We keep getting asked for a tough 7-inch FPV quadcopter by flying schools and by survey and observation crews who work over open ground. Trainees will crash it, so a bent arm has to be changed in the field with hand tools and no soldering. Plan on 1,200 a year. It has to carry 2 kg on its deck, battery pack included, and hold that through 3 g, in the air or on a hard landing. Size everything for a full thrust of 20 N from each rotor on a six-cell pack, 22.2 V nominal. Customers bring their own packs, up to 45 x 70 mm in section and 130 mm long, with XT60 plugs.

Without the pack I want it under 700 g. With propellers on and the video antenna off, it should drop into a case 450 x 450 mm inside and 130 mm deep. It will sit in hot cars, so 60 °C must not hurt it. The camera is the usual 19 mm size and must be adjustable by hand from level to 45 degrees up. Video is analog on 5.8 GHz with an SMA antenna, and control runs on 915 MHz and 2.4 GHz. Flight electronics go on the standard 30.5 mm hole square. Leave both 20 and 30.5 mm squares at the tail so people can fit other video transmitters.

We're a normal small-machine shop: printing in filament and resin, turning, laser cutting and bending, CNC milling and routing, hand assembly and soldering. Outside we have casters, moulders, die cutters, anodisers, board makers and the usual catalogue suppliers.

The designer's answer:

**What the frame has to carry**

1. At the limits the craft flies at 0.7 + 2 = 2.7 kg, or 26.5 N. Hover takes 26.5 / 4 = 6.6 N a rotor. Full thrust is 80 N, which is 3 g at that mass. The deck and whatever holds the pack see 2 × 9.81 × 3 = 59 N, so I use 60 N. A 3 g landing on two feet puts 40 N on each.

**Room for the pack between the propellers**

2. The motors stand 223 mm apart across and 193 mm fore and aft. The 178 mm discs then pass 15 mm apart along each side and come within 22.5 mm of the centre line. A 45 mm pack reaching 65 mm from the middle clears them by about 5 mm, since the discs have curved away there.
   - A 193 mm square loses: its discs would come within 7.5 mm of the centre line and cut the pack.
   - A 223 mm square clears the pack, but its arms are about 9 mm longer and bend some 25% more.

3. The arms lie at 34° to the cross axis and don't aim at the centre. Their roots and clamp plates stay 22 mm or more from the middle, so a 42 mm speed controller drops between them with 1 mm to spare at each end.

**Arms that come off**

4. A one-piece cross has fewer parts, but one bent arm scraps it and strips the whole craft. I use four separate arms, each clamped between a long bottom plate and a small clamp plate by two M3 screws from below. The screw holes are 3.05 mm, so the screws also locate the arm. One shape serves all four corners, two of them turned over, so there is one spare to carry.

5. The arm is 10.5 × 5 mm and leaves the clamp 111 mm from the motor's axis.
   - Stress: 20 × 111 / (10.5 × 5² / 6) = 51 MPa. The 40 N landing doubles it to 102 MPa.
   - Droop: 20 × 111³ / (3 × 71,000 × 109) = 1.2 mm.
   - With about 65 g at its end it rings near 80 Hz. The rotors turn near 180 Hz in a loaded hover and pass 80 Hz at low throttle, where each gives only about 1.3 N.
   - At 4 mm thick it would droop twice as far.

6. Arms and plates are aluminium 7075-T6, which yields near 500 MPa. Carbon laminate is the real rival and would save about 85 g. I give that up: aluminium is about as stiff at these sizes, and my tally stays under 700 g. But 7075-T6, at about 87 HRB, is too hard for common self-clinching nuts, which want 80 or less. The clamp plates need a softer sheet, or nuts made for hard sheet, before release.

**A 25 mm bay and a flat deck**

7. Plates of 2.5 mm stand 25 mm apart on eight posts: four 25 mm standoffs at nose and tail, and four of 17.5 mm on the clamp plates. The capacitor and its tie reach to 0.2 mm below the deck, which sets the height.

8. The pack sits on a 2 mm rubber pad under a 20 mm hook-and-loop strap rated at 150 N. Two guides bent from 1.5 mm sheet hold the pack within 46 × 131 mm. The full 60 N at the top of an end stop gives 60 × 10.5 / (18 × 1.5² / 6) = 93 MPa, and the sheet yields near 190 MPa. The deck narrows to 25.4 mm so that it can sag between the stack screws in a crash without striking them. Counting its windows as sharp-cornered, 60 N at mid-span between posts 70 mm apart gives about 115 MPa.

**Camera, nose and feet**

9. Two 2.5 mm cheeks stand 19 mm apart, tabbed into both plates. An M2 thumb screw in each side of the camera squeezes them against it and holds the angle, so there is no separate bracket. The screws' 10 mm heads stand outside the nose standoffs on slim necks; set close to the cheeks, they would run almost 2 mm into them. The cheeks' noses lead the lens by at least 1 mm from 0 to 45°.

10. Feet and nose bumper are TPU. Each foot is a boot over the arm's end, held by two of the four motor screws. Steel bushes carry the screw force past the soft floor, which would otherwise creep and let the screws go slack.

**Antennas behind the pack**

11. One tower on the rear standoffs carries the battery plug, the video antenna and both control antennas. Bent metal would stand right beside the dipoles and upset them, so it is plastic. PETG softens near 80 °C, while PLA would be at its limit in a hot car. One control antenna lies across the tail and the other runs up the tower's left wall at right angles to it, so they don't both fade at one attitude.

**Drive and power**

12. The motors are 2807 outrunners, 1300 rpm/V, driving the propellers directly. They give 7.3 mN m an ampere.

| Case | Needed | Available |
|---|---|---|
| Hover, 6.6 N | 0.29 × 6.6 / 20 = 0.10 N m, 13 A | 0.15 N m continuous |
| Full thrust, 20 N | 0.29 N m, 40 A | 0.29 N m peak |

   There is no gearbox. A collar on the shaft takes the propeller nut's clamping force, so the bearings carry none of it.

13. One board holds all four motor bridges. The flight controller sits above it on the same screws, on silicone grommets. The screws are M3 × 25, as the stack takes 2.5 + 2 × 2.4 + 2 × 8.4 = 24.1 mm. They end 7 mm below the pack; 30 mm screws would end 2 mm below it and could pierce it in a crash. Rail current is capped at 160 A for 5 s, 80 A for a minute, then the plug's 60 A.

**Cables**

14. Three motor leads lie flat on each arm under two ties. The battery leads are tied to the capacitor, so its legs don't carry it, and arch over the transmitter's fan. The camera wires have a loop for the tilt. The receiver's leads have loops that let the deck rise 45 mm.

**Making**

- Plates, arms and cheeks: routed from sheet and anodised black. No inside corner is under 1.1 mm radius, so a 2 mm cutter gets round.
- Standoffs: turned from 6061-T6.
- Thumb screws: turned from stainless steel.
- Pack guides: laser cut from aluminium 5052-H32, which bends without cracking, then countersunk, bent and anodised black.
- Feet (4,800 a year) and bumpers: injection moulded, which suits that number. The feet have drafted walls and pockets that open up or down.
- Tower: printed in filament. Its hooks, hollow mast and leaning socket would need slides in several directions in a mould.
- Pad: die cut from self-adhesive EPDM.
- Boards: made and populated outside.
- Bought: motors, propellers, camera, transmitter, receiver, antennas, plug, strap, ties and the other fasteners.

**Assembly**

1. Press the nuts into the clamp plates. On a pinned fixture, stack bottom plate, arms and clamps, then screw up from below.
2. Add the short standoffs and stack screws, then motors, feet, bumper and long standoffs.
3. Fit the speed controller and transmitter, and tie the motor leads.
4. Dress the tower on the bench and slide it on to the rear standoffs. Solder the leads while the speed controller lies open.
5. Fit the flight controller, then the camera between its cheeks.
6. Lower the deck with the receiver taped beneath, and screw it down, the four inner screws through the pack guides. This also traps the tower.
7. Add pad, strap and video antenna. Test, then fit the propellers.

To change an arm, cut its two ties, take out the four motor screws and two root screws, and slide it out sideways. The motor stays on its leads.

**Check against the brief**

- 1,200 a year: not shown. Routing, assembly and above all the printing of 1,200 towers must be timed and set against the shop's hours.
- 2 kg at 3 g: met for strap and deck by the sums above. The bottom plate is estimated at 76 MPa at full thrust and twice that in a landing on two feet; to be tested.
- 20 N a rotor at 22.2 V: the arm holds it, and the rail's limit allows it for 5 s at a time; the thrust itself is to be tested on a stand.
- Pack 45 × 70 × 130 mm: met. A flat pack must stand on edge. Laid flat, or knocked aside or endways, it would meet the blades and could catch fire, so the deck has side guides and end stops. Pushed against them, the pack's corner still clears the blades by √(88.5² + 31²) − 89 = 4.8 mm.
- Under 700 g: not sure yet. The design figure is 585 g. My tally with aluminium plates and cables is nearer 645 g, only 8% under, before the plug is raised; to be weighed with that change, and the plates lightened if it comes out over.
- Case: met, 401 × 371 × about 109 mm.
- Camera tilt: met, and set by hand with two thumb screws, where plain ones would need a screwdriver. Their heads start 12.5 + 6.2 = 18.7 mm from the middle, and the nose standoffs end at 15.5 + 2.75 = 18.25 mm. The screws' hold is to be tested. The lens meets the plates only at −48° and 74.5°.
- Hole squares: met, 30.5 mm amidships, 30.5 and 20 mm at the tail. XT60, SMA and radio bands: met by the bought parts listed.
- Arm change without soldering: met on paper; to be timed in the field.
- 60 °C: to be tested on the tower, the receiver's tape and the pad's adhesive; the bought parts' ratings are to be checked.

Weak spots, all still open:

- The side antenna passes the rear left blade tips by about 4 mm. It must sit further off or be stayed, so that it can't whip into them.
- The bumper's screw heads clear flat ground by under 3 mm, so they may touch in a hard landing. They need taller feet or sunk heads.
- The thumb screws' heads stand √(89.3² + 17²) − 89 = 1.9 mm outside the front blades' sweep, seen from above, so fingers on them are within the blades' reach. The tilt must be set with the pack unplugged. Either the heads move away from the blades, or the buyer has to say whether that rule is enough for trainees.
- In still air the speed controller bears only idling. At 20 A a motor it loses an estimated 9 W and needs the air of flight. Without it the board could burn under the pack, so I have it set to warn the pilot as it heats up, in time to land, and only then to ease the current of all four motors alike. A loaded hover in calm air is to be tested, and gives the two temperatures for this.
- There is no main switch; pulling the plug isolates everything. With a motor running, that puts fingers between blades 22.5 mm to each side, so safe unplugging is missed. The plug must sit higher on the tower, well above them, on longer leads. Its height, a seat that bears the pull of unplugging and the leads' way past the antenna cables have to be worked out.

The model that follows doesn't have the higher plug yet. I hold its release for that and for the speed controller's two temperatures, both for safety, and for the other open points above.

design.py (build123d, millimetres) builds the pieces and their assembly, and ends with product, the parts list, where each made piece names the folder of its shop programs. Its other words: bodies: what moves as one, the first standing still; joins: how the copies of a body hold; joints: a tree, each at 0 in the pose drawn; holds_by: the pair that keeps a setting, or hand, or load; stops: copies that meet at the end of a range; cables: drawn only; order: each copy with the way it comes from, and how far; show: about six seconds of the product at work; in_place: wound, tied or threaded where it sits; carries: the load of its use; yearly: how many are made in a year; spec: the ratings, loads, sizes and flows of such a product; drives: what moves each axis; tools: tool points with their payload; balances: it walks, flies, swims or balances. Part 1 of 2:

FILE: design.py
"""Seven-inch FPV quadcopter. The nose points to -y, the craft's left side is +x."""

import math
from functools import cache

from build123d import *


# ---- Layout
MOTOR_X, MOTOR_Y, ARM_ANGLE = 111.5, 96.5, 34
ARM_Z, ARM_T, ARM_W = 9, 5, 10.5
PLATE_T, PAD_T, BAY_H = 2.5, 2, 25
BOTTOM_Z, MOTOR_Z, TOP_Z = ARM_Z - PLATE_T, ARM_Z + ARM_T, ARM_Z + BAY_H
CLAMP_TOP, DECK_Z = MOTOR_Z + PLATE_T, TOP_Z + PLATE_T
NOSE_POST, MID_POST, TAIL_POST = (15.5, -69), (10, 35), (10, 85)
ARM_BOLT = (18, 26.5)
STACK_PITCH, SMALL_PITCH, BAY_Y = 30.5, 20, 60.5  # the standard 30.5 and 20 mm board patterns
M3, M3_HOLE, M2_HOLE = 3, 3.2, 2.2
ROOT_HOLE = 3.05  # the two screws of each arm are its dowels too
PRESS_NUT_HOLE, PRESS_NUT_SHANK, PRESS_NUT_D, PRESS_NUT_H = 4.2, 0.9, 6.3, 1.5
SINK_D = 6  # head of a DIN 7991 M3 screw
CORNER = 1.1  # least inside radius of the routed plates

# ---- Plate outlines: corners (x, y, radius), one half of those that are symmetric
ARM_TIP = [(27, 0, 1.5), (21, 6, 14), (12.5, 9.3, 3), (9.5, 11.7, 3), (3.5, 11.7, 3), (0.5, 10.5, 4), (-2.5, 11.7, 3), (-9.5, 11.7, 4)]
ARM_NECK, ARM_ROOT_AT, SHAFT_HOLE = -17, -105, 7
ARM_WINDOW = [(23, 0, 1.6), (14.3, 4.6, 1.6), (12.3, 0, 3)]
ARM_ROOT = [(15, 40, 3), (7, 40.5, 3), (0, 37.5, 0.5), (0, 24.5, 0.5), (10, 24.5, 3), (13.5, 22, 2), (20.5, 22, 2), (23.7, 26.5, 3)]  # left and right butt on the centre line
CLAMP = [(0, 24.5, 0), (10, 24.5, 3), (13.5, 22, 2), (20.5, 22, 2), (23.7, 26.5, 3), (21.5, 32, 4), (15, 40.5, 3), (7, 40.5, 3), (0, 37.5, 4)]
NOSE = [(0, -82, 0), (5.5, -82, 2), (7.5, -84, 2), (12.5, -84, 3), (18, -76.5, 9), (19, -67, 5)]
BOTTOM = NOSE + [(15, -61, 3), (16, -40, 4), (21.5, -32, 4), (23.7, -26.5, 3), (20.5, -20.5, 4), (20.5, 20.5, 4), (23.7, 26.5, 3), (21.5, 32, 4), (17.5, 39.5, 2),
                 (19.3, 46, 3), (12.7, 52, 3), (11.5, 56, 3), (11.5, 65, 3), (12.7, 69, 3), (20.3, 75.8, 2.5), (14, 81, 2), (14.8, 87, 3), (12, 90, 2), (6.5, 90, 2), (4.5, 87, 2), (0, 87, 0)]
RIB_W = 3
BOTTOM_WINDOWS = [[(3, -61, CORNER), (11.5, -63, CORNER), (11.8, -49, CORNER)], [(RIB_W / 2, -56, CORNER), (10.5, -44, CORNER), (RIB_W / 2, -44, CORNER)],
                  [(2, -78, CORNER), (6.5, -78, CORNER), (6.5, -68, CORNER), (2, -71, CORNER)], [(1.5, 52, 1.5), (6.5, 54, 1.5), (6.5, 59, 1.5), (1.5, 59, 1.5)],
                  [(1.5, 69, 1.5), (6.5, 67, 1.5), (6.5, 62, 1.5), (1.5, 62, 1.5)]]
VENT = (16, 10)  # lets air up to the speed controller
WAIST = [(12.7, -27, 3), (12.7, 27, 3), (15.7, 32, 3), (15.7, 38, 3), (11, 44.5, 4)]
TOP = [(0, -70.3, 0), (8.5, -70.3, 7), (9.3, -78.5, 1), (13.5, -78.5, 3), (20.7, -70.5, 6), (19, -63.5, 5), (14.8, -59.5, 3), (15, -43, 4), (16.2, -40, 3), (16.2, -32, 3),
       *WAIST, (10.7, 68, 5), (14.3, 77, 3), (14.3, 87, 4), (7.7, 92.3, 0.8), (5.5, 84, 2), (0, 82.5, 4)]
TRUSS_Y = 15  # the two braced bays of the deck lie this far either side of the middle
TRUSS_SIDE = [(2.4, 0, CORNER), (9.4, -9, CORNER), (9.4, 9, CORNER)]
TRUSS_END = [(1.3, 2.6, CORNER), (9.8, 13.6, CORNER), (1.3, 13.6, CORNER)]
LEAD_SLOT = [(0, 41, 2), (5.5, 45, 2), (3.7, 64, 2.5), (0, 64, 0)]
NOSE_SLOT = [(0, -47.5, 0), (8, -47.5, CORNER), (5.5, -43.8, CORNER), (0, -43.8, 0)]
NOSE_WINDOW = [(2, -65.5, CORNER), (7.7, -66.5, CORNER), (5.7, -56.5, CORNER)]
OVALS, OVAL, TAIL_SLOT_L = (-49, -55, -61), (5, 2.5), 4.4
TAIL_HOLE, TAIL_HOLE_Y, TAIL_SLOT_X = 7.5, 75, 6.8
PAD = [(0, -30.5, 0), (12.7, -30.5, 1), (12.7, 30.5, 1), (0, 30.5, 0)]
GUIDE_T, GUIDE_H, GUIDE_BAR, GUIDE_STOP_W = 1.5, 12, (31, 44), 18
GUIDE_IN = (23, 65.5)  # half of the largest pack's width and length, and 0.5 to spare
STRAP_W, STRAP_T, STRAP_PITCH, STRAP_TURNS, BUCKLE = 20, 0.8, 0.9, 4, (8, 24)  # it is wound up on the deck while there is no pack

# ---- Camera: the 19 mm micro size, M2 in each side
CAMERA_Y, CAMERA_Z, CAMERA_TILT = -74.5, 23, 20
TILT_USE, TILT_ENDS = (0, 45), (-48, 74.5)  # flown between the first two; loosened, the lens meets the plates at the others
CAMERA_PLUG, CAMERA_PLUG_AT, CAMERA_PLUG_PITCH = (5.5, 4, 3), (4, 2), 1.25  # three ways, on the camera's back
CAMERA_W, CAMERA_FRONT, CAMERA_BACK, LENS_D, LENS_TIP = 19, 4, 6, 14, 13
LENS_BACK, CAMERA_THREAD, WASHER_T = 1.2, 3.8, 0.5
THUMB_NECK, THUMB_HEAD = (4.4, 6.2), (10, 3.5)  # diameter and length; the heads stand outside the nose standoffs
CHEEK_TOP = TOP_Z + 0.04  # the deck's screws nip the cheeks
CHEEK = [(-83.5, ARM_Z, 0.5), (-80.5, 14.5, 3), (-83, 20, 3), (-90.8, 23, 1.2), (-86, 29.5, 8), (-78.5, CHEEK_TOP, 1), (-39, CHEEK_TOP, 0.5), (-46, 28.5, 4), (-61, 25, 6), (-66, 17, 6), (-66, ARM_Z, 0.5)]
CHEEK_X, TAB_Y, TAB_L, TAB_H = (CAMERA_W + PLATE_T) / 2, -75, 7, 2.2
SLOT_PLAY, TAB_PLAY = 0.2, 0.1  # the lower slots take the sheet as rolled and anodised; the upper tabs set the cheeks fore and aft

# ---- Standoffs
POST_D, POST_WAIST, POST_BAND, POST_SLOPE, POST_EDGE, TAP_DRILL = 5.5, 4.7, 5, 1, 0.3, 2.5
LONG_POST, SHORT_POST = (BAY_H, 8.5), (TOP_Z - CLAMP_TOP, 7.5)  # length, depth of each thread

# ---- Feet and bumper
FOOT_WALL, FOOT_KNEE, FOOT_HEEL, FOOT_POCKET = 1.6, 7, -15, 6.4
SOLE_SCALE, SOLE_SHIFT, DRAFT = (0.66, 0.7), -0.5, 1
MOUTH_W, MOUTH_LEAN = 11.8, 4  # the heel's opening for the arm; the mould's halves shut along its leaning sides
FOOT_CORE = [(20, 0, 1.2), (12, 5.5, 1.2), (10.5, 2, 1), (2.5, 2, 1), (2, 8, 1.2), (-2, 8, 1.2), (-2.5, 2, 1), (-11.5, 2, 1.2)]
BUMPER_WALL, BUMPER_END = 1.6, -64
SOFT_GRIP, SOFT_FLOOR = 0.04, 1.5  # feet and bumper are this much too small a side, so that they cling, and this thick under their screws
BUSH_D, BUSH_FLANGE, BUSH_FLANGE_T = 4.2, 6, 0.5  # steel bushes take the screws' force past the soft floors
BUSH_L = SOFT_FLOOR + BUSH_FLANGE_T

# ---- Motor 2807: heights from its mounting face; M3 on the standard 19 mm circle
MOTOR_PCD, BASE_T, TUBE_D, TUBE_TOP = 19, 3.5, 13, 15
BELL_D, RING_ID, RING_Z, RING_TOP, RIM_TOP, SEAT_Z, SEAT_D = 33.5, 32, 6, 15.3, 18, 19, 13
STATOR_D, STATOR_H, STATOR_Z, TEETH, POLES, AIR_GAP = 28, 7, 7.3, 12, 14, 0.2
BEARING_ID, BEARING_OD, BEARING_W, BEARING_Z = 4, 11, 4, (2.5, 11)
SHAFT_D, SHAFT_TOP, SHIM_T = 5, 34, 0.5
SHAFT_PRESS, COLLAR_D, COLLAR_TOP = 0.02, 8, 16.2  # interference in the bell, and the collar under it

# ---- Propeller 7 x 4 x 3. Rows: radius, leading edge, trailing edge, height of mid chord, steepest rise, thickness
PROP_R, PROP_PITCH, BLADES = 89, 102, 3
HUB_D, HUB_H, HUB_BORE, HUB_POCKET, HUB_POCKET_R, HUB_FLOOR = 14, 7, 5.05, 1.8, 4.7, 2
BLADE = [(4, 5.4, -5.4, 3.2, 0.6, 5.8), (8, 4.9, -4.7, 3.4, 2.2, 4.4), (13, 6.8, -5.7, 3.5, 4.2, 3.6), (20, 9.5, -6.7, 3.7, 6, 2.8), (30, 10.9, -7.2, 3.9, 6.8, 2.2), (40, 11, -6.9, 4.1, 6.8, 1.9),
         (50, 10.5, -6.2, 4.2, 6.8, 1.6), (60, 9.5, -5.3, 4.2, 6.8, 1.4), (70, 8.1, -4.5, 4.2, 6.8, 1.2), (78, 6.7, -3.9, 4.1, 6.8, 1), (83, 5.7, -3.5, 4, 6.8, 0.9),
         (86.5, 4.1, -3.2, 3.9, 6.8, 0.7), (PROP_R - 0.1, 0.8, -2.9, 3.6, 6.8, 0.5)]
TRAILING_EDGE, CAMBER = 0.3, 0.04
CHORD_STEPS = [0, 0.03, 0.12, 0.3, 0.5, 0.75, 1]
NUT_H = 6

# ---- Stack
BOARD_T, BOARD_HOLE = 1.6, 4
ESC_SIZE, ESC_CORNER, FC_SIZE, FC_CORNER = 42, 5, 38, 3.5
GROMMET_D, GROMMET_END, M3_NUT_H = 5.6, 3.4, 2.4
GROMMET_H = 2 * GROMMET_END + BOARD_T
ESC_Z = ARM_Z + M3_NUT_H + GROMMET_END
FC_Z = ESC_Z + GROMMET_H
PHASE_X, PHASE_Y = 19.2, (2.3, 6.6, 10.9)
BATTERY_PAD, CAP_PAD = (7.2, 17.6), (2.5, 19.4)
PHASE_HOLE, BATTERY_HOLE, CAP_HOLE = 1.5, 3.3, 0.9  # plated
CAP_D, CAP_L, CAP_Y, CAP_Z = 10, 20, 22.5, 27.9
SH_PITCH, SH_DEEP, SH_H = 1, 4.3, 2.9  # JST SH side-entry sockets
ESC_SOCKET_Y, FC_SOCKET_Y, SPARE_SOCKET_X, USB_X = -18.2, -16.2, -16.2, 15.9
CAMERA_PADS = [(8 + 1.5 * k, -17.3) for k in range(3)]
VIDEO_PADS = [(-11 + 1.5 * k, 17.3) for k in range(4)]
RADIO_SOCKET = (8.5, 16.2)

# ---- Rear bay
VTX_W, VTX_L, VTX_H, FAN_D, FAN_Y = 23, 36, 11, 14.5, 9.8
VTX_SCREWS, VTX_SCREW_Z = (4, 15), 8.3
RX_W, RX_L, RX_H, RX_Y = 18, 22, 4.5, 58

# ---- Wiring
TIE_W, TIE_T, TIE_HEAD, TIE_AT = 2.5, 0.9, (4.2, 4.2, 3.6), (52.5, 101)
CAMERA_TIE_Y, CAP_TIE_Y, BATTERY_LEAD_AT = -47, 29.5, (4.6, -5.4)  # the last from the capacitor's axis
LEAD_D, BATTERY_LEAD_D, BATTERY_CORE_D, WIRE_D, COAX_D = 2, 4.2, 2.6, 0.9, 1.1

# ---- Tower: from the middle of the rear standoffs, on the bottom plate
TOWER_W, TOWER_WALL, TOWER_CAP, TOWER_ROUND, TOWER_EDGE = 23, 3, 4, 5, 1.2
FRONT_LEAN, BACK_LEAN, MAST_LEAN = 30, 38, 27
FRONT_FOOT, BACK_FOOT, MAST_AT = (20.5, 27.5), (16, 0), (50.5, 58)
SLEEVE_D, DECK_T, DECK_BACK, SILL_T, HORN_PLAY = 10, 5.5, 23, 2, 0.3
SLEEVE_BORE = POST_D + 0.25  # as printed, a push fit on the standoffs
TRIANGLES = [((41, 45), 4.2), ((33.3, 34.5), 3.2), ((26.3, 24), 2.8)]  # the side antenna's seat covers the upper two in the left wall
LEAD_WINDOW = [(6.5, 7, 1.5), (15.5, 7, 1.5), (19, 13, 1.5), (6.5, 13, 1.5)]
BRACE_AT, BRACE_L, BRACE_T = 33, 24, 3
SMA_D, SMA_HOLE, SMA_AF, SMA_PROUD = 6.35, 6.6, 8, 12.5  # SMA, 1/4-36
SMA_SEAT, SMA_HEX_T, SMA_CRIMP = 2.2, 2, 5  # the socket's hexagon lies in a pocket, this far under the cap's top
XT60_Y, XT60_W, XT60_T, XT60_H, XT60_PINS, XT60_SCREWS, XT60_EAR, XT60_FLANGE = 11.7, 15.6, 8.2, 11.7, 7.2, 20.5, 6.4, 3.5  # XT60 panel plug
XT60_CUP_D, XT60_CUP_L, XT60_COVER_H, XT60_PLAY, PILOT_D, PILOT_L = 4.4, 4.2, 5.4, 0.2, 1.8, 9.3
XT60_HOOK = (3.6, 2, 0.5, 0.3)  # length, width, thickness, barb
WHIP_L, WHIP_FROM, WHIP_D, WHIP_CAP_D, WHIP_CAP_H = 155, 7.5, 3.4, 16.5, 13.5
DIPOLE_L, SHORT_DIPOLE_L, SHORT_DIPOLE_AT, DIPOLE_BAR, DIPOLE_STEM, STEM_L = 148, 54, 5.2, 4.2, 4.6, 10.5
DIPOLE_BLOCK, BLOCK_SEAT, BLOCK_EDGE = (13, 11.8, 8.5), 3.2, 1.5  # the block's seating face lies this far from the bar's axis
HOOK_L, HOOK_W, HOOK_PLAY, BLOCK_TIE_X = 6, 7, 0.1, 4.5  # these are open hooks, and a tie holds the block
SIDE_AERIAL_AT, TAIL_AERIAL_Y = 48.5, 26.5  # up the tower's back, and behind the standoffs

UP = (Align.CENTER, Align.CENTER, Align.MIN)
DOWN = (Align.CENTER, Align.CENTER, Align.MAX)
CUT = Mode.SUBTRACT


# ---------------------------------------------------------------- sketch helpers

def rounded(corners, grow=0.0):
    """A face through corners (x, y, radius), its edges moved outward by grow."""
    points = [Vector(x, y) for x, y, _ in corners]
    sense = math.copysign(1, sum(a.cross(b).Z for a, b in zip(points, points[1:] + points[:1])))
    bends = []
    for k, (p, (_, _, r)) in enumerate(zip(points, corners)):
        a, b = (p - points[k - 1]).normalized(), (points[(k + 1) % len(points)] - p).normalized()
        turn = math.atan2(a.cross(b).Z, a.dot(b))
        if abs(turn) < 1e-6:
            continue
        right = Vector((a + b).Y, -(a + b).X).normalized()
        p += right * (sense * grow / math.cos(turn / 2))
        r = r and max(r + grow * sense * math.copysign(1, turn), 0.3)
        back, inset = r * abs(math.tan(turn / 2)), math.copysign(r / math.cos(turn / 2) - r, turn)
        bends.append((p - a * back, p - right * inset, p + b * back))
    edges = []
    for bend, following in zip(bends, bends[1:] + bends[:1]):
        if (bend[0] - bend[2]).length > 1e-6:
            edges.append(Edge.make_three_point_arc(*bend))
        edges.append(Edge.make_line(bend[2], following[0]))
    face = Face(Wire(edges))
    return face if face.normal_at().Z > 0 else -face


def flipped(corners, sx=-1, sy=1):
    return [(sx * x, sy * y, r) for x, y, r in corners]


def about_y(half):
    return half + flipped([c for c in half[::-1] if c[0]])


def about_x(half):
    return half + flipped([c for c in half[::-1] if c[1]], 1, -1)


def pair(at):
    return [(-at[0], at[1]), at]


def four(at):
    return pair((at[0], -at[1])) + pair(at)


def lean(start, angle, length):
    """The point (y, z) at length from start, on a line that leans back by angle."""
    return start[0] + length * math.sin(math.radians(angle)), start[1] + length * math.cos(math.radians(angle))


def turned(profile):
    """Revolves points (radius, z) about Z, into the part that is being built."""
    return revolve(Face(Wire.make_polygon([(r, 0, z) for r, z in profile])), Axis.Z)


def hex_socket(across, top, depth):
    extrude(Plane.XY.offset(top) * Face(Wire.make_polygon([Vector(across / math.sqrt(3), 0).rotate(Axis.Z, 60 * k) for k in range(6)])), -depth, mode=CUT)


STACK_HOLES = four((STACK_PITCH / 2, STACK_PITCH / 2))
END_POSTS = pair(NOSE_POST) + pair(TAIL_POST)
MOTOR_HOLES = four((MOTOR_PCD / 2 * math.cos(math.pi / 4),) * 2)
CLAMP_HOLES, FOOT_HOLES = MOTOR_HOLES[::3], MOTOR_HOLES[1:3]  # one diagonal's heads bear on the bare arm, the other's hold the foot


# ---------------------------------------------------------------- frame

def on_arm(x, y, *rest):
    """A place in the craft's rear left quarter, in that arm's own coordinates."""
    p = Vector(x - MOTOR_X, y - MOTOR_Y).rotate(Axis.Z, -ARM_ANGLE)
    return p.X, p.Y, *rest


def make_arm():
    """The origin is the motor's axis. One shape serves all four: two are turned over."""
    side = ARM_TIP + [(ARM_NECK, ARM_W / 2, 6), (ARM_ROOT_AT - 4, ARM_W / 2, 6)]
    other = ARM_TIP[1:] + [(ARM_NECK, ARM_W / 2, 6), (ARM_ROOT_AT - 3, ARM_W / 2, 3)]
    with BuildPart() as arm:
        with BuildSketch():
            add(rounded(side + [on_arm(*c) for c in ARM_ROOT] + flipped(other[::-1], 1, -1)))
            add(rounded(about_x(ARM_WINDOW)), mode=CUT)
            Circle(SHAFT_HOLE / 2, mode=CUT)
            with Locations(*MOTOR_HOLES):
                Circle(M3_HOLE / 2, mode=CUT)
            with Locations(on_arm(*MID_POST), on_arm(*ARM_BOLT)):
                Circle(ROOT_HOLE / 2, mode=CUT)
        extrude(amount=ARM_T)
    return arm.part


def make_bottom_plate():
    with BuildPart() as plate:
        with BuildSketch():
            add(rounded(about_y(BOTTOM)))
            for window in BOTTOM_WINDOWS:
                add([rounded(window), rounded(flipped(window))], mode=CUT)
            SlotOverall(*VENT, rotation=90, mode=CUT)
            with Locations(*pair((CHEEK_X, TAB_Y))):
                SlotCenterToCenter(TAB_L - 0.4, PLATE_T + SLOT_PLAY, rotation=90, mode=CUT)
            with Locations(*END_POSTS, *STACK_HOLES, *[(x, y + BAY_Y) for x, y in STACK_HOLES]):
                Circle(M3_HOLE / 2, mode=CUT)
            with Locations(*four(MID_POST), *four(ARM_BOLT)):
                Circle(ROOT_HOLE / 2, mode=CUT)
            with Locations((0, BAY_Y)), GridLocations(SMALL_PITCH, SMALL_PITCH, 2, 2):
                Circle(M2_HOLE / 2, mode=CUT)
        extrude(amount=PLATE_T)
    return plate.part


def make_clamp_plate():
    """Drawn as the rear one, from the middle of the craft."""
    with BuildPart() as plate:
        with BuildSketch():
            add(rounded(about_y(CLAMP)))
            with Locations(*pair(MID_POST)):
                Circle(ROOT_HOLE / 2, mode=CUT)
            with Locations(*pair(ARM_BOLT)):
                Circle(PRESS_NUT_HOLE / 2, mode=CUT)
        extrude(amount=PLATE_T)
    return plate.part


def truss():
    """The twelve windows that the top plate and its pad share."""
    shapes = [TRUSS_SIDE, TRUSS_END, flipped(TRUSS_END, 1, -1)]
    return [Pos(0, y) * rounded(flipped(s, sx)) for y in (-TRUSS_Y, TRUSS_Y) for sx in (-1, 1) for s in shapes]


def make_top_plate():
    with BuildPart() as plate:
        with BuildSketch():
            add(rounded(about_y(TOP)))
            add([*truss(), rounded(about_y(LEAD_SLOT)), rounded(about_y(NOSE_SLOT)), rounded(NOSE_WINDOW), rounded(flipped(NOSE_WINDOW))], mode=CUT)
            with Locations(*[p for y in OVALS for p in pair((CHEEK_X, y))]):
                SlotOverall(*OVAL, mode=CUT)
            with Locations((0, TAIL_HOLE_Y)):
                Circle(TAIL_HOLE / 2, mode=CUT)
            with Locations(*four(MID_POST)):  # plain, as these screws' heads lie in the pack guides
                Circle(M3_HOLE / 2, mode=CUT)
            with Locations(*pair((TAIL_SLOT_X, TAIL_HOLE_Y))):
                SlotOverall(TAIL_SLOT_L, 2 * CORNER, rotation=90, mode=CUT)
        extrude(amount=PLATE_T)
        with Locations(*[(x, y, PLATE_T) for x, y in END_POSTS]):
            CounterSinkHole(M3_HOLE / 2, SINK_D / 2, counter_sink_angle=90)
    return plate.part


def make_camera_cheek():
    """Drawn flat from the camera's pivot: x is the craft's y, y its z."""
    tabs = [(TAB_Y, ARM_Z, TAB_L), *[(y, CHEEK_TOP, OVAL[1] - TAB_PLAY) for y in OVALS[::2]]]
    with BuildPart() as cheek:
        with BuildSketch(), Locations((-CAMERA_Y, -CAMERA_Z)):
            add(rounded(CHEEK))
            for y, z, length in tabs:
                with Locations((y, z)):
                    RectangleRounded(length, 2 * TAB_H, 0.4)
                    with Locations(*pair((length / 2 + CORNER, 0))):
                        Circle(CORNER, mode=CUT)  # relief, so that the shoulder seats
        extrude(amount=PLATE_T)
        Hole(M2_HOLE / 2)
    return cheek.part


def make_battery_pad():
    with BuildPart() as pad:
        with BuildSketch():
            add(rounded(about_y(PAD)))
            add(truss(), mode=CUT)
        extrude(amount=PAD_T)
    return pad.part


def make_pack_guide():
    """Bent from sheet, with a lip at each side of the pack and one at its end. Drawn as the rear one, from the middle of the craft, on the deck."""
    def bent(start, inside):
        outside = inside + GUIDE_T
        return [(start, 0, 0), (outside, 0, 2 * GUIDE_T), (outside, GUIDE_H, 0), (inside, GUIDE_H, 0), (inside, GUIDE_T, GUIDE_T), (start, GUIDE_T, 0)]

    with BuildPart() as guide:
        with BuildSketch(Plane.XZ.offset(-GUIDE_BAR[1])):
            add(rounded(about_y(bent(0, GUIDE_IN[0]))))
        extrude(amount=GUIDE_BAR[1] - GUIDE_BAR[0])
        with BuildSketch(Plane.YZ):
            add(rounded(bent(MID_POST[1], GUIDE_IN[1])))
        extrude(amount=GUIDE_STOP_W / 2, both=True)
        fillet([edge for edge in guide.edges() if edge.center().Z > GUIDE_H - 0.1 and edge.length < 2 * GUIDE_T], 3)
        with Locations(*[(x, y, GUIDE_T) for x, y in pair(MID_POST)]):
            CounterSinkHole(M3_HOLE / 2, SINK_D / 2, counter_sink_angle=90)
    return guide.part


def make_battery_strap():
    """Hook-and-loop, threaded under the deck; the origin is on the deck's underside. Opened, it goes round a pack of 45 x 70."""
    half, high = WAIST[0][0], PLATE_T + PAD_T

    def spiral(out):
        layers = [(k * STRAP_PITCH + out, (k + 1) * STRAP_PITCH + out) for k in range(STRAP_TURNS)]
        corners = [c for r, over in layers for c in ((half + r, high + r, r), (half + r, -r, r), (-half - r, -r, r), (-half - r, high + over, r))]
        return [(-half / 2, high + out, 0), *corners, (0, corners[-1][1], 0)]

    with BuildPart() as strap:
        with BuildSketch(Plane.XZ):
            add(rounded(spiral(0) + spiral(STRAP_T)[::-1]))
        extrude(amount=STRAP_W / 2, both=True)
        with BuildSketch(Plane.XY.offset(high)), Locations((-half / 2, 0)):  # the buckle, a flat plate at the inner end
            RectangleRounded(*BUCKLE, 1.5)
        extrude(amount=STRAP_T)
    return strap.part


def standoff(length, thread):
    """Waisted, with a knurled band and an M3 thread at each end."""
    half = [(TAP_DRILL / 2, thread), (M3 / 2, thread), (M3 / 2, 0), (POST_D / 2 - POST_EDGE, 0), (POST_D / 2, POST_EDGE), (POST_D / 2, POST_BAND), (POST_WAIST / 2, POST_BAND + POST_SLOPE)]
    with BuildPart() as post:
        turned(half + [(r, length - z) for r, z in half[::-1]])
    return post.part


def make_long_standoff():
    return standoff(*LONG_POST)


def make_short_standoff():
    return standoff(*SHORT_POST)


def taper(height, angle=DRAFT):
    return height * math.tan(math.radians(angle))


def foot_hollows(reach=5):
    """The arm's seat, its mouth, which runs out past the heel by reach, and a cross-shaped pocket under it."""
    seat = about_x(ARM_TIP + [(ARM_NECK, ARM_W / 2, 6), (ARM_NECK - 5, ARM_W / 2, 0)])
    core = about_x(FOOT_CORE)
    with BuildPart() as hollows:
        loft([Pos(0, 0, ARM_Z) * rounded(seat, -SOFT_GRIP), Pos(0, 0, MOTOR_Z + 1) * rounded(seat, taper(ARM_T + 1) - SOFT_GRIP)], ruled=True)
        loft([Pos(0, 0, FOOT_KNEE / 2) * rounded(core, -0.3), Pos(0, 0, ARM_Z) * rounded(core)], ruled=True)
        with BuildSketch(Plane.YZ.offset(FOOT_HEEL)), Locations((0, ARM_Z)):
            Trapezoid(MOUTH_W + 2 * taper(ARM_T + 1, MOUTH_LEAN), ARM_T + 1, 90 + MOUTH_LEAN, align=(Align.CENTER, Align.MIN))
        extrude(amount=-FOOT_WALL - reach)
    return hollows.part


def make_foot():
    """A boot round the arm's end, held by two of the motor's four screws. The origin is on the floor under the motor."""
    rim, grow, lip = about_x(ARM_TIP + [(FOOT_HEEL, 7, 0.5)]), FOOT_WALL, taper(MOTOR_Z - FOOT_KNEE)
    sole = [(x * SOLE_SCALE[0] + SOLE_SHIFT, y * SOLE_SCALE[1], r * SOLE_SCALE[0]) for x, y, r in rim]
    with BuildPart() as foot:
        loft([rounded(sole, grow), Pos(0, 0, FOOT_KNEE) * rounded(rim, grow), Pos(lip, 0, MOTOR_Z) * rounded(rim, grow + lip)], ruled=True)
        add(foot_hollows(), mode=CUT)
        with Locations(*CLAMP_HOLES):
            Cone(FOOT_POCKET / 2 + taper(ARM_Z), FOOT_POCKET / 2, ARM_Z, align=UP, mode=CUT)
        with Locations(*FOOT_HOLES):
            Cone(FOOT_POCKET / 2 + taper(ARM_Z), FOOT_POCKET / 2, ARM_Z - SOFT_FLOOR, align=UP, mode=CUT)
            Cylinder(BUSH_D / 2 - SOFT_GRIP, ARM_Z + 1, align=UP, mode=CUT)
    return foot.part


def bumper_outline(grow):
    return rounded(about_y(BOTTOM[:len(NOSE) + 1]), grow)


def make_nose_bumper():
    """A shoe on the bottom plate's nose; the origin is under the middle of the craft, on the plate's underside."""
    with BuildPart() as bumper:
        extrude(Pos(0, 0, -SOFT_FLOOR) * bumper_outline(BUMPER_WALL), SOFT_FLOOR + PLATE_T)
        chamfer(bumper.faces().sort_by(Axis.Z)[0].edges(), 1)
        extrude(bumper_outline(-SOFT_GRIP), PLATE_T, mode=CUT)
        split(bisect_by=Plane.XZ.offset(-BUMPER_END), keep=Keep.TOP)
        with BuildSketch(Plane.XY.offset(-SOFT_FLOOR)):
            with Locations((0, BUMPER_END)):
                RectangleRounded(CAMERA_W, 28, 5)  # open under the camera
            with Locations(*pair(NOSE_POST)):
                Circle(BUSH_D / 2 - SOFT_GRIP)
        extrude(amount=SOFT_FLOOR, mode=CUT)
    return bumper.part


# ---------------------------------------------------------------- tower

MAST = Location((0, *MAST_AT), (-MAST_LEAN, 0, 0))
SIDE_AERIAL = (TOWER_W / 2 + BLOCK_SEAT, *lean(lean(BACK_FOOT, BACK_LEAN, SIDE_AERIAL_AT), BACK_LEAN - 90, DIPOLE_BLOCK[2] / 2))
SIDE_SEAT = Location(Plane(SIDE_AERIAL, x_dir=(0, *lean((0, 0), BACK_LEAN, 1)), z_dir=(0, *lean((0, 0), BACK_LEAN + 90, 1))))
TAIL_SEAT = Pos(0, TAIL_AERIAL_Y, HOOK_W / 2)


def aerial_hooks(reach):
    """Two hooks for a control antenna's bar, which lies along X. They stand on a wall at -reach in Y and open toward +Z, so the side antenna can't fall toward its propeller."""
    half, seat = HOOK_W / 2, DIPOLE_BAR + HOOK_PLAY
    with BuildPart() as hooks:
        with BuildSketch(Plane.YZ.offset(DIPOLE_BLOCK[0] / 2 + 2 * HOOK_PLAY)):
            add(rounded([(-reach, -half, 0), (half, -half, half), (half, half, 1.2), (-reach, half, 0)]))
            with Locations((0, half)):
                SlotCenterToCenter(HOOK_W, seat, rotation=90, mode=CUT)
        extrude(amount=HOOK_L)
        mirror(about=Plane.YZ)
    return hooks.part


def aerial_notches():
    """In the wall that an antenna's block sits on: a notch for the stem, and a slot for the tie."""
    with BuildPart() as notches:
        with BuildSketch(Plane.XZ.offset(BLOCK_SEAT)):
            with Locations((0, HOOK_W / 2)):
                SlotCenterToCenter(HOOK_W, DIPOLE_STEM + HOOK_PLAY, rotation=90)
            with Locations((BLOCK_TIE_X, -DIPOLE_BLOCK[2] / 2)):
                Rectangle(TIE_W + 0.6, TIE_T + 0.5, align=(Align.CENTER, Align.MAX))
        extrude(amount=2 * TOWER_WALL)
    return notches.part


def xt60_outline(grow):
    """The XT60's keyed section: two corners at one end are cut off."""
    w, t = XT60_W / 2, XT60_T / 2
    return rounded(about_x([(w, t, 0.6), (-w + 2.7, t, 0.6), (-w, t - 2.7, 0.6)]), grow)


def tower_mast():
    """The solid that the two walls and their arch are hollowed from."""
    with BuildPart() as mast:
        with BuildSketch(Plane.YZ):
            Polygon((0, 0), BACK_FOOT, lean(BACK_FOOT, BACK_LEAN, 90), lean(FRONT_FOOT, FRONT_LEAN, 60), FRONT_FOOT, (0, DECK_Z - ARM_Z), align=None)
        extrude(amount=TOWER_W / 2, both=True)
        with BuildSketch(Plane(MAST * Rot(90, 0, 0))):  # the arch, seen from the front
            RectangleRounded(TOWER_W, 120, TOWER_ROUND, align=(Align.CENTER, Align.MAX))
        extrude(amount=60, both=True, mode=Mode.INTERSECT)
        slopes = faces().filter_by(lambda face: abs(face.normal_at().Y) > 0.7 and abs(face.normal_at().Z) > 0.4)
        fillet([edge for face in slopes for edge in face.edges().sort_by(Axis.Z)[1:]], TOWER_EDGE)
    return mast.part


def tower_deck():
    """A rounded table round the plug, which flows down into the walls."""
    wide, top = TAIL_POST[0] + SLEEVE_D / 2, DECK_Z - ARM_Z
    with BuildPart() as deck:
        with BuildSketch():
            add(rounded(about_y([(0, 0, 0), (wide, 0, 0), (wide, DECK_BACK, 8), (0, DECK_BACK, 0)])))
        extrude(amount=top)
        fillet([edge for edge in faces().sort_by(Axis.Z)[-1].edges() if edge.center().Y > 1], TOWER_EDGE)
        with BuildSketch(Plane.XZ):
            add(rounded(about_y([(TOWER_W / 2 - 0.5, top - 14, 0), (wide + 0.5, top - 3.5, 8), (wide + 0.5, top + 1, 0)])))
        extrude(amount=2 * DECK_BACK, both=True, mode=Mode.INTERSECT)
    return deck.part


def make_tower():
    inner, deck_top = TOWER_W / 2 - TOWER_WALL, DECK_Z - ARM_Z
    tail_x, wide = TAIL_POST[0], TAIL_POST[0] + SLEEVE_D / 2
    with BuildPart() as tower:
        add([tower_deck(), tower_mast()])
        with Locations(*pair((tail_x, 0))):
            Cylinder(SLEEVE_D / 2, BAY_H, align=UP)
        with BuildPart(mode=CUT):  # the hollow, which the deck and the sill cross
            with BuildSketch(Plane(MAST * Pos(0, 0, -TOWER_CAP) * Rot(90, 0, 0))):
                RectangleRounded(2 * inner, 120, TOWER_ROUND - TOWER_WALL, align=(Align.CENTER, Align.MAX))
            extrude(amount=60, both=True)
            with Locations((0, 0, deck_top - DECK_T)):
                Box(TOWER_W, 2 * DECK_BACK, DECK_T + 0.1, align=UP, mode=CUT)
            with Locations((0, XT60_Y, deck_top)):  # bosses for the plug's screws
                Box(TOWER_W, XT60_EAR, PILOT_L + 1, align=DOWN, mode=CUT)
            Box(TOWER_W, 2 * XT60_Y, SILL_T, align=UP, mode=CUT)
            with Locations(*pair((tail_x, 0))):
                Cylinder(SLEEVE_D / 2, deck_top, align=UP, mode=CUT)
        with Locations((0, 2, 0)):  # open to the rear bay
            Box(2 * tail_x - SLEEVE_D, SLEEVE_D, deck_top, align=(Align.CENTER, Align.MAX, Align.MIN), mode=CUT)
            with Locations((0, 0, BAY_H)):
                Box(2 * wide, SLEEVE_D, PLATE_T, align=(Align.CENTER, Align.MAX, Align.MIN), mode=CUT)
        with Locations((0, 0, SILL_T)):  # only a lip is left ahead of the plug, so that it goes in with its leads on
            Box(2 * tail_x - SLEEVE_D, XT60_Y, deck_top - 2 * SILL_T, align=(Align.CENTER, Align.MIN, Align.MIN), mode=CUT)
        extrude(Pos(0, -TAIL_POST[1], BAY_H) * rounded(about_y(TOP), HORN_PLAY), PLATE_T, mode=CUT)  # the top plate's horns
        with BuildSketch(Plane((0, *lean(BACK_FOOT, BACK_LEAN, BRACE_AT)), x_dir=(1, 0, 0), z_dir=(0, *lean((0, 0), BACK_LEAN - 90, 1)))):
            for way in (-1, 1):
                Rectangle(BRACE_T, 2 * BRACE_L, rotation=way * math.degrees(math.atan2(2 * inner, BRACE_L)))
            Rectangle(2 * inner + 1, 2 * BRACE_L, mode=Mode.INTERSECT)
        extrude(amount=BRACE_T)
        for way, windows in ((-1, TRIANGLES), (1, TRIANGLES[2:])):
            with BuildSketch(Plane.YZ):
                for at, size in windows:
                    with Locations(at):
                        RegularPolygon(size, 3, rotation=30)
                fillet(vertices(), 0.5)
                add(rounded(LEAD_WINDOW))
            extrude(amount=way * wide, mode=CUT)
        with Locations(TAIL_SEAT * Pos(0, -BLOCK_SEAT, -HOOK_W / 2)):  # the web that the tail antenna's block sits on
            Box(2 * inner, TOWER_WALL, (HOOK_W + DIPOLE_BLOCK[2]) / 2, align=(Align.CENTER, Align.MAX, Align.MIN))
        for seat, reach in ((SIDE_SEAT, BLOCK_SEAT + 1), (TAIL_SEAT, TAIL_AERIAL_Y - BACK_FOOT[0])):
            add(aerial_hooks(reach).moved(seat))
            add(aerial_notches().moved(seat), mode=CUT)
        with Locations(MAST):
            Cylinder(SMA_HOLE / 2, TOWER_CAP, align=DOWN, mode=CUT)
        with BuildSketch(Plane(MAST * Pos(0, 0, -SMA_SEAT))):
            RegularPolygon(SMA_AF / 2 + HOOK_PLAY, 6, major_radius=False)
        extrude(amount=-SMA_HEX_T, mode=CUT)
        with Locations(*pair((tail_x, 0))):
            Cylinder(SLEEVE_BORE / 2, BAY_H, align=UP, mode=CUT)
        extrude(Pos(0, XT60_Y, deck_top) * xt60_outline(XT60_PLAY), -XT60_H - XT60_COVER_H, mode=CUT)
        with BuildSketch(Plane((0, XT60_Y, deck_top))):
            SlotCenterToCenter(XT60_SCREWS, XT60_EAR + 2 * XT60_PLAY)
        extrude(amount=-XT60_FLANGE, mode=CUT)
        with Locations(*[(x, y, deck_top) for x, y in pair((XT60_SCREWS / 2, XT60_Y))]):
            Cylinder(PILOT_D / 2, PILOT_L, align=DOWN, mode=CUT)  # pilots for the plug's screws
    return tower.part


# ---------------------------------------------------------------- propellers, bought

def blade_section(r, lead, trail, mid, steepest, thick):
    """The aerofoil at radius r: a round nose and a thin tail. The slope gives the pitch, and eases off at the root, which flares into the hub."""
    width = lead - trail
    rise = min(width * PROP_PITCH / (2 * math.pi * r), steepest)
    points, steps = [], []
    for way, u in [(1, u) for u in CHORD_STEPS[:0:-1]] + [(-1, u) for u in CHORD_STEPS]:
        half = (TRAILING_EDGE * u + (thick - TRAILING_EDGE / 3) * 2.6 * math.sqrt(u) * (1 - u)) / 2
        points.append(Vector(r, lead - u * width, mid + rise * (0.5 - u) + 4 * CAMBER * width * u * (1 - u) + way * half))
        steps.append(-way * math.sqrt(u))
    return Wire([Edge.make_spline(points, parameters=steps), Edge.make_line(points[-1], points[0])])


@cache
def make_propeller_ccw():
    """Turns anticlockwise, seen from above. The bore is for the standard 5 mm propeller shaft."""
    blade = Solid.make_loft([blade_section(*row) for row in BLADE])
    with BuildPart() as propeller:
        Cone(HUB_D / 2, HUB_D / 2 - taper(HUB_H), HUB_H, align=UP)
        with PolarLocations(0, BLADES):
            add(blade)
        with PolarLocations(HUB_POCKET_R, BLADES, 60):
            Cone(HUB_POCKET / 2, HUB_POCKET / 2 - taper(HUB_H - HUB_FLOOR), HUB_H - HUB_FLOOR, align=UP, mode=CUT)
        Hole(HUB_BORE / 2)
    return propeller.part


def make_propeller_cw():
    with BuildPart() as propeller:
        add(mirror(make_propeller_ccw(), Plane.XZ, mode=Mode.PRIVATE))
    return propeller.part


# ---------------------------------------------------------------- motor, bought as one unit

def make_motor_base():
    with BuildPart() as base:
        with BuildSketch():
            Circle(TUBE_D / 2 + 2)
            for angle in (-45, 45):
                SlotCenterToCenter(MOTOR_PCD, 7.5, rotation=angle)
            with Locations((-10, 0)):
                RectangleRounded(8, 8, 1)  # saddle for the three leads
            with Locations(*MOTOR_HOLES):
                Circle(M3 / 2, mode=CUT)
        extrude(amount=BASE_T)
        Cylinder(TUBE_D / 2 + 0.6, STATOR_Z, align=UP)
        Cylinder(TUBE_D / 2, TUBE_TOP, align=UP)
        Hole(BEARING_OD / 2 - 0.8)
        Cylinder(BEARING_OD / 2, BEARING_Z[0] + BEARING_W, align=UP, mode=CUT)
        with Locations((0, 0, BEARING_Z[1])):
            Cylinder(BEARING_OD / 2, BEARING_W, align=UP, mode=CUT)
    return base.part


@cache
def make_stator_core():
    with BuildPart() as core:
        with BuildSketch(Plane.XY.offset(STATOR_Z)):
            Circle(STATOR_D / 2)
            Circle(STATOR_D / 2 - 0.9, mode=CUT)
            with PolarLocations(STATOR_D / 2, TEETH, 180 / TEETH):
                Rectangle(3, 1.6, mode=CUT)
            with PolarLocations(10.5, TEETH):
                Rectangle(6, 2)
            Circle(TUBE_D / 2 + 1.6)
            Circle(TUBE_D / 2, mode=CUT)
        extrude(amount=STATOR_H)
    return core.part


def make_stator_winding():
    """Twelve coils, AabBCcaABbcC, and the ring of wire that links them."""
    with BuildPart() as winding:
        revolve(Plane.XZ * Pos(10.6, STATOR_Z + STATOR_H / 2) * rounded([(*p, 1.5) for p in ((-2.3, -5.3), (2.3, -5.3), (2.3, 5.3), (-2.3, 5.3))]), Axis.Z)
        with PolarLocations(10.6, TEETH, 180 / TEETH):
            Box(6, 0.6, 2 * SEAT_Z, mode=CUT)
        turned([(8, STATOR_Z - 2.2), (10, STATOR_Z - 2.2), (10, STATOR_Z - 1.2), (8, STATOR_Z - 1.2)])
        add(make_stator_core(), mode=CUT)
    return winding.part


def make_bearing_outer():
    with BuildPart() as ring:
        turned([(3.1, 0.2), (4.7, 0.2), (4.7, 0), (BEARING_OD / 2, 0), (BEARING_OD / 2, BEARING_W), (4.7, BEARING_W), (4.7, BEARING_W - 0.2), (3.1, BEARING_W - 0.2)])
    return ring.part


def make_bearing_inner():
    with BuildPart() as ring:
        Cylinder(3.05, BEARING_W, align=UP)
        Hole(BEARING_ID / 2)
    return ring.part


def make_motor_bell():
    rim, spoke_z, bore = BELL_D / 2, SEAT_Z - 2.3, (SHAFT_D - SHAFT_PRESS) / 2
    with BuildPart() as bell:
        turned([(bore, COLLAR_TOP), (SEAT_D / 2, COLLAR_TOP), (SEAT_D / 2 + 0.5, spoke_z), (rim - 2, spoke_z), (rim - 2, RING_TOP - 0.8), (RING_ID / 2, RING_TOP - 0.8), (RING_ID / 2, RING_TOP),
                (rim, RING_TOP), (rim, RIM_TOP - 0.5), (rim - 0.5, RIM_TOP), (SEAT_D / 2 + 1, RIM_TOP + 0.3), (SEAT_D / 2, SEAT_Z), (bore, SEAT_Z)])
        with BuildSketch(Plane.XY.offset(RING_TOP)):
            Circle(rim - 2.1)
            Circle(SEAT_D / 2 + 1.2, mode=CUT)
            for k in range(3):
                Rectangle(BELL_D, 2, rotation=60 * k, mode=CUT)
            fillet(vertices(), 1.2)
        extrude(amount=SEAT_Z - RING_TOP, mode=CUT)
    return bell.part


def make_flux_ring():
    with BuildPart() as ring, Locations((0, 0, RING_Z)):
        Cylinder(BELL_D / 2, RING_TOP - RING_Z, align=UP)
        Cylinder(RING_ID / 2, RING_TOP - RING_Z, align=UP, mode=CUT)
    return ring.part


def make_magnet():
    inside = STATOR_D / 2 + AIR_GAP
    with BuildPart() as magnet:
        with BuildSketch(Plane.XZ), Locations((inside, STATOR_Z)):
            Rectangle(RING_ID / 2 - inside, STATOR_H, align=Align.MIN)
        revolve(axis=Axis.Z, revolution_arc=0.8 * 360 / POLES)
    return magnet.part


def make_motor_shaft():
    """Pressed into the bell from below. The propeller's nut clamps hub and bell against its collar, so the bearings carry none of that force."""
    low, high = BEARING_Z[0], BEARING_Z[1] + BEARING_W
    with BuildPart() as shaft:
        turned([(0, low + 5), (M3 / 2, low + 5), (M3 / 2, low), (BEARING_ID / 2, low), (BEARING_ID / 2, high), (2.9, high), (COLLAR_D / 2, high + 0.4), (COLLAR_D / 2, COLLAR_TOP),
                (SHAFT_D / 2, COLLAR_TOP), (SHAFT_D / 2, SHAFT_TOP - 0.5), (SHAFT_D / 2 - 0.5, SHAFT_TOP), (0, SHAFT_TOP)])
    return shaft.part


def make_shaft_shim():
    with BuildPart() as shim, Locations((0, 0, BEARING_Z[0])):
        Cylinder(3, SHIM_T, align=DOWN)
        Cylinder(M3_HOLE / 2, SHIM_T, align=DOWN, mode=CUT)
    return shim.part


def make_shaft_screw():
    seat = BEARING_Z[0] - SHIM_T
    with BuildPart() as screw:
        turned([(0, seat - 1.5), (2.5, seat - 1.5), (3, seat - 1), (3, seat), (M3 / 2, seat), (M3 / 2, seat + 4.5), (0, seat + 4.5)])
        hex_socket(2, seat - 0.3, 1.3)
    return screw.part


# ---------------------------------------------------------------- boards and what is soldered to them

def board(size, corner):
    """The holes take the grommets of a standard 30.5 mm stack."""
    with BuildPart() as pcb:
        with BuildSketch():
            RectangleRounded(size, size, corner)
            with Locations(*STACK_HOLES):
                Circle(BOARD_HOLE / 2, mode=CUT)
        extrude(amount=BOARD_T)
    return pcb.part


def make_speed_controller():
    with BuildPart() as pcb:
        add(board(ESC_SIZE, ESC_CORNER))
        for places, size in (([p for y in PHASE_Y for p in four((PHASE_X, y))], PHASE_HOLE), (pair(BATTERY_PAD), BATTERY_HOLE), (pair(CAP_PAD), CAP_HOLE)):
            with Locations(*places):
                Hole(size / 2)
    return pcb.part


def make_flight_controller():
    return board(FC_SIZE, FC_CORNER)


def make_grommet():
    with BuildPart() as grommet:
        outer, neck = GROMMET_D / 2, BOARD_HOLE / 2
        half = [(M3 / 2, 0), (outer - 0.6, 0), (outer, 0.8), (outer, GROMMET_END), (neck, GROMMET_END)]
        turned(half + [(r, GROMMET_H - z) for r, z in half[::-1]])
    return grommet.part


def make_capacitor():
    """It lies along Y with its legs bent down; the origin is between their holes, under the board."""
    start, high = CAP_Y - CAP_PAD[1], CAP_Z - ESC_Z
    with BuildPart() as cap:
        with Locations(Location((0, start, high), (-90, 0, 0))):
            Cylinder(CAP_D / 2, CAP_L, align=UP)
            fillet(cap.edges().filter_by(GeomType.CIRCLE), 0.6)
            with Locations((0, 0, 2.2)):
                Torus(CAP_D / 2 + 0.3, 0.7, mode=CUT)
        for x, _ in pair(CAP_PAD):
            with BuildLine() as leg:
                FilletPolyline((x, 0, -0.8), (x, 0, BOARD_T + 2), (x, 1.6, BOARD_T + 5), (x, 1.6, high), (x, start + 1, high), radius=0.9)
            sweep(Plane((x, 0, -0.8)) * Face(Wire.make_circle(0.4)), leg.wire())
    return cap.part


def sh_socket(ways):
    """JST SH, 1 mm pitch; its mouth faces -Y."""
    with BuildPart() as socket:
        Box(ways * SH_PITCH + 2, SH_DEEP, SH_H, align=UP)
        with Locations((0, -1, 0.5)):
            Box(ways * SH_PITCH + 0.6, SH_DEEP - 0.6, SH_H - 1, align=UP, mode=CUT)
        with Locations((0, SH_DEEP / 2 + 0.3, 0)), GridLocations(SH_PITCH, 1, ways, 1):
            Box(0.3, 0.8, 0.3, align=UP)
    return socket.part


def make_harness_socket():
    return sh_socket(8)


def make_spare_socket():
    return sh_socket(6)


def make_receiver_socket():
    return sh_socket(4)


def sh_plug(ways):
    with BuildPart() as plug:
        with Locations((0, -0.65, 0.5)):
            Box(ways * SH_PITCH + 0.6, 3, SH_H - 1, align=UP)
        with Locations((0, -SH_DEEP / 2 - 0.6, 0.2)):
            Box(ways * SH_PITCH + 1.8, 1.2, SH_H - 0.4, align=UP)
    return plug.part


def make_harness_plug():
    return sh_plug(8)


def make_receiver_plug():
    return sh_plug(4)


def make_usb_socket():
    """USB-C; its mouth faces -Y."""
    with BuildPart() as socket:
        with BuildSketch(Plane((0, 3.65, 1.6), x_dir=(1, 0, 0), z_dir=(0, -1, 0))):
            RectangleRounded(8.9, 3.2, 1.2)
        extrude(amount=7.3)
        with BuildSketch(socket.faces().sort_by(Axis.Y)[0]):
            RectangleRounded(8.34, 2.56, 1)
            Rectangle(6.7, 0.7, mode=CUT)
        extrude(amount=-6.2, mode=CUT)
    return socket.part


def xt60_hooks():
    """The two hooks that hold the cover on the plug, flush in its long faces"""
    (length, wide, thick, barb), face = XT60_HOOK, XT60_T / 2
    with BuildPart() as hooks:
        with BuildSketch(Plane.YZ), Locations((face, -XT60_H)):
            Polygon((0, 0), (0, length), (-thick, length), (-thick - barb, length - 2 * barb), (-thick, length - 2 * barb), (-thick, 0), align=None)
        extrude(amount=wide / 2, both=True)
        mirror(about=Plane.XZ)
    return hooks.part

def make_battery_plug():
    """XT60 panel plug, its face at z = 0."""
    with BuildPart() as plug:
        extrude(xt60_outline(0), -XT60_H)
        with BuildSketch():
            SlotCenterToCenter(XT60_SCREWS, XT60_EAR)
        extrude(amount=-XT60_FLANGE)
        extrude(xt60_outline(-0.9), -8, mode=CUT)
        with Locations(*pair((XT60_SCREWS / 2, 0))):
            CounterBoreHole(1.2, 2.2, 2, XT60_FLANGE)
        with Locations(*pair((XT60_PINS / 2, 0))):
            Hole(1.75)
        add(xt60_hooks(), mode=CUT)
    return plug.part


def make_battery_pin():
    with BuildPart() as pin:
        turned([(0, -1), (1.2, -1), (1.75, -1.7), (1.75, -XT60_H), (XT60_CUP_D / 2, -XT60_H), (XT60_CUP_D / 2, -XT60_H - XT60_CUP_L), (0, -XT60_H - XT60_CUP_L)])
        with Locations((0, 0, -1)):
            Box(0.4, 4, 5, align=DOWN, mode=CUT)
        with Locations((0, 0.8, -XT60_H - 0.6)):  # the cup opens forward
            Box(BATTERY_CORE_D + 0.2, XT60_CUP_D, XT60_CUP_L, align=(Align.CENTER, Align.MAX, Align.MAX), mode=CUT)
    return pin.part


def make_battery_plug_cover():
    """Shuts each solder cup in a room of its own, which opens forward for the lead."""
    with BuildPart() as cover:
        extrude(Pos(0, 0, -XT60_H) * xt60_outline(0), -XT60_COVER_H)
        with BuildSketch(Plane.XY.offset(-XT60_H)), Locations(*pair((XT60_PINS / 2, -XT60_T / 2))):
            SlotCenterToCenter(XT60_T, XT60_CUP_D + 0.6, rotation=90)
        extrude(amount=0.8 - XT60_COVER_H, mode=CUT)
        add(xt60_hooks())
    return cover.part


# ---------------------------------------------------------------- video and radio, bought

def make_camera_plug():
    """Keyed by a rib on its top."""
    (x, z), (_, deep, high) = CAMERA_PLUG_AT, CAMERA_PLUG
    with BuildPart() as plug, Locations((x, CAMERA_BACK, z)):
        Box(*CAMERA_PLUG)
        with Locations((0, 0, high / 2)):
            Box(1, deep, 1)
    return plug.part


def make_camera_case():
    """The origin is the pivot; it looks along -Y."""
    with BuildPart() as case:
        with BuildSketch(Plane.XZ.offset(-CAMERA_BACK)):
            RectangleRounded(CAMERA_W, CAMERA_W, 2)
        extrude(amount=CAMERA_BACK + CAMERA_FRONT)
        chamfer([edge for face in case.faces().filter_by(Axis.Y) for edge in face.edges()], 1)
        with Locations(Location((0, -CAMERA_FRONT, 0), (90, 0, 0))):
            Cylinder(LENS_D / 2 + 0.6, 2, align=UP)
        with Locations(Location((0, -LENS_BACK, 0), (90, 0, 0))):
            Cylinder(6, CAMERA_FRONT + 2, align=UP, mode=CUT)  # M12 lens mount
        with Locations((0, CAMERA_BACK - 1, 0)):
            Box(CAMERA_W - 2.4, 3.4, CAMERA_W - 2.4, align=(Align.CENTER, Align.MAX, Align.CENTER), mode=CUT)
        Box(10, 4, 10, mode=CUT)
        add(make_camera_plug(), mode=CUT)
        for way in (-1, 1):
            with Locations(Location((way * CAMERA_W / 2, 0, 0), (0, way * 90, 0))):
                Cylinder(1, CAMERA_THREAD, align=DOWN, mode=CUT)
    return case.part


def make_camera_board():
    with BuildPart() as pcb:
        with Locations((0, CAMERA_BACK - 2.5, 0)):
            Box(CAMERA_W - 2.4, 1, CAMERA_W - 2.4)
        with Locations((0, CAMERA_BACK - 3.5, 0)):
            Box(9, 1, 7.5)  # the 1/1.8 inch sensor
    return pcb.part


def make_camera_lens():
    with BuildPart() as lens:
        turned([(0, LENS_BACK), (6, LENS_BACK), (6, 7.5), (LENS_D / 2, 8), (LENS_D / 2, LENS_TIP - 0.5), (LENS_D / 2 - 0.5, LENS_TIP), (4.8, LENS_TIP), (4.4, LENS_TIP - 1), (0, LENS_TIP - 1)])
    return lens.part


def make_camera_glass():
    with BuildPart() as glass:
        with BuildSketch(Plane.XZ):
            with BuildLine():
                Polyline((0, LENS_TIP + 0.2), (0, LENS_TIP - 1), (4.3, LENS_TIP - 1))
                TangentArc((0, LENS_TIP + 0.2), (4.3, LENS_TIP - 1), tangent=(1, 0))
            make_face()
        revolve(axis=Axis.Z)
    return glass.part


CASE_SCREWS = [Location((way * VTX_W / 2, y, VTX_SCREW_Z), (0, way * 90, 0)) for way in (-1, 1) for y in VTX_SCREWS]


def make_transmitter_board():
    """The board on its screening can."""
    with BuildPart() as pcb:
        with BuildSketch():
            RectangleRounded(VTX_W - 2, VTX_L - 2, 1)
        extrude(amount=4)
        with BuildSketch(Plane.XY.offset(4)):
            RectangleRounded(VTX_W, VTX_L, 2)
        extrude(amount=1.2)
    return pcb.part


def make_transmitter_case():
    with BuildPart() as case:
        with BuildSketch(Plane.XY.offset(5.2)):
            RectangleRounded(VTX_W, VTX_L, 2)
        extrude(amount=VTX_H - 5.2)
        with Locations((0, FAN_Y, VTX_H)):
            Cylinder(FAN_D / 2 + 0.3, 4.5, align=DOWN, mode=CUT)
        with Locations((0, -VTX_L / 4 + 2, VTX_H)), GridLocations(2.6, 1, 5, 1):
            Box(1.4, VTX_L / 2 + 8, 4, align=DOWN, mode=CUT)  # the fan blows between these fins
        with Locations(*CASE_SCREWS):
            Cylinder(0.7, 3, align=DOWN, mode=CUT)
    return case.part


def make_transmitter_screw():
    with BuildPart() as screw:
        turned([(0, -3), (0.7, -3), (0.7, 0), (1.2, 0), (1.2, 0.3), (0.7, 0.7), (0, 0.7)])
        with Locations((0, 0, 0.7)), PolarLocations(0, 2, angular_range=180):
            Box(1.2, 0.3, 0.4, align=DOWN, mode=CUT)
    return screw.part


def make_transmitter_fan():
    with BuildPart() as fan:
        Cylinder(3.3, 4.2, align=UP)
        with Locations((0, 0, 2.4)), PolarLocations(4.9, 9):
            Box(4.2, 0.4, 3.2, rotation=(35, 0, 0))
    return fan.part


def make_receiver():
    with BuildPart() as receiver:
        Box(RX_W, RX_L, RX_H, align=DOWN)
        fillet(receiver.edges().filter_by(Axis.Y), 1.2)
    return receiver.part


def make_antenna_socket():
    """SMA bulkhead socket of the pigtail; z = 0 is the outside of the tower's cap."""
    with BuildPart() as socket:
        turned([(0, -SMA_CRIMP), (1.5, -SMA_CRIMP), (1.5, -SMA_SEAT), (SMA_D / 2, -SMA_SEAT), (SMA_D / 2, SMA_PROUD), (0, SMA_PROUD)])
        with BuildSketch(Plane.XY.offset(-SMA_SEAT)):
            RegularPolygon(SMA_AF / 2, 6, major_radius=False)
        extrude(amount=-SMA_HEX_T)
    return socket.part


def make_antenna_nut():
    with BuildPart() as nut:
        Cylinder(5, 0.6, align=UP)
        with BuildSketch():
            RegularPolygon(SMA_AF / 2, 6, major_radius=False)
        extrude(amount=2.4)
        Hole(SMA_D / 2)
    return nut.part


def make_antenna_plug():
    with BuildPart() as plug:
        Cylinder(SMA_AF / 2 - 0.2, 8.5, align=UP)
        with BuildSketch(Plane.XY.offset(2)):
            RegularPolygon(SMA_AF / 2, 6, major_radius=False)
        extrude(amount=5.5)
        Cylinder(SMA_D / 2, SMA_PROUD - WHIP_FROM, align=UP, mode=CUT)
    return plug.part


def make_antenna_stem():
    end = WHIP_L - WHIP_CAP_H - 4
    with BuildPart() as stem:
        turned([(0, 8.5), (2.9, 8.5), (2.9, 13), (WHIP_D / 2, 23), (WHIP_D / 2, end), (0, end)])
    return stem.part


def make_antenna_cap():
    low = WHIP_L - WHIP_CAP_H
    with BuildPart() as cap:
        revolve(Plane.XZ * rounded([(0, low - 4, 0), (2.5, low - 4, 0), (3, low, 1), (WHIP_CAP_D / 2, low, 2.2), (WHIP_CAP_D / 2, WHIP_L, 2.2), (0, WHIP_L, 0)]), Axis.Z)
    return cap.part


def control_antenna(tip):
    """Two dipoles along X on one block; the feed leaves by a stem along -Y. The leg on -X ends at tip."""
    bar = DIPOLE_BLOCK[0] / 2 + HOOK_L + 1
    with BuildPart() as antenna:
        with Locations((0, -BLOCK_SEAT, 0)):
            Box(*DIPOLE_BLOCK, align=(Align.CENTER, Align.MIN, Align.CENTER))
        fillet(antenna.edges() - antenna.faces().sort_by(Axis.Y)[0].edges(), BLOCK_EDGE)
        with Locations(Rot(90, 0, 0)):
            Cylinder(DIPOLE_STEM / 2, STEM_L, align=UP)
        with Locations(Location((0, SHORT_DIPOLE_AT, 0), (0, 90, 0))):
            Cylinder(0.6, SHORT_DIPOLE_L)
        for way, end in ((1, Vector(DIPOLE_L / 2, 0, 0)), (-1, Vector(tip))):
            with Locations(Rot(0, way * 90, 0)):
                Cylinder(DIPOLE_BAR / 2, bar + 2, align=UP)
                with Locations((0, 0, bar + 2)):
                    Cone(DIPOLE_BAR / 2, 1, 3.5, align=UP)
            start = Vector(way * (bar + 4), 0, 0)
            leg = Edge.make_tangent_arc(start, (way, 0, 0), end) if end.Z else Edge.make_line(start, end)
            sweep(Plane(start, z_dir=(way, 0, 0)) * Face(Wire.make_circle(0.65)), leg)
            sleeve = leg.trim(0.75, 1)
            sweep(Plane(sleeve @ 0, z_dir=sleeve % 0) * Face(Wire.make_circle(1.1)), sleeve)
    return antenna.part


def make_tail_antenna():
    return control_antenna((-DIPOLE_L / 2, 0, 0))
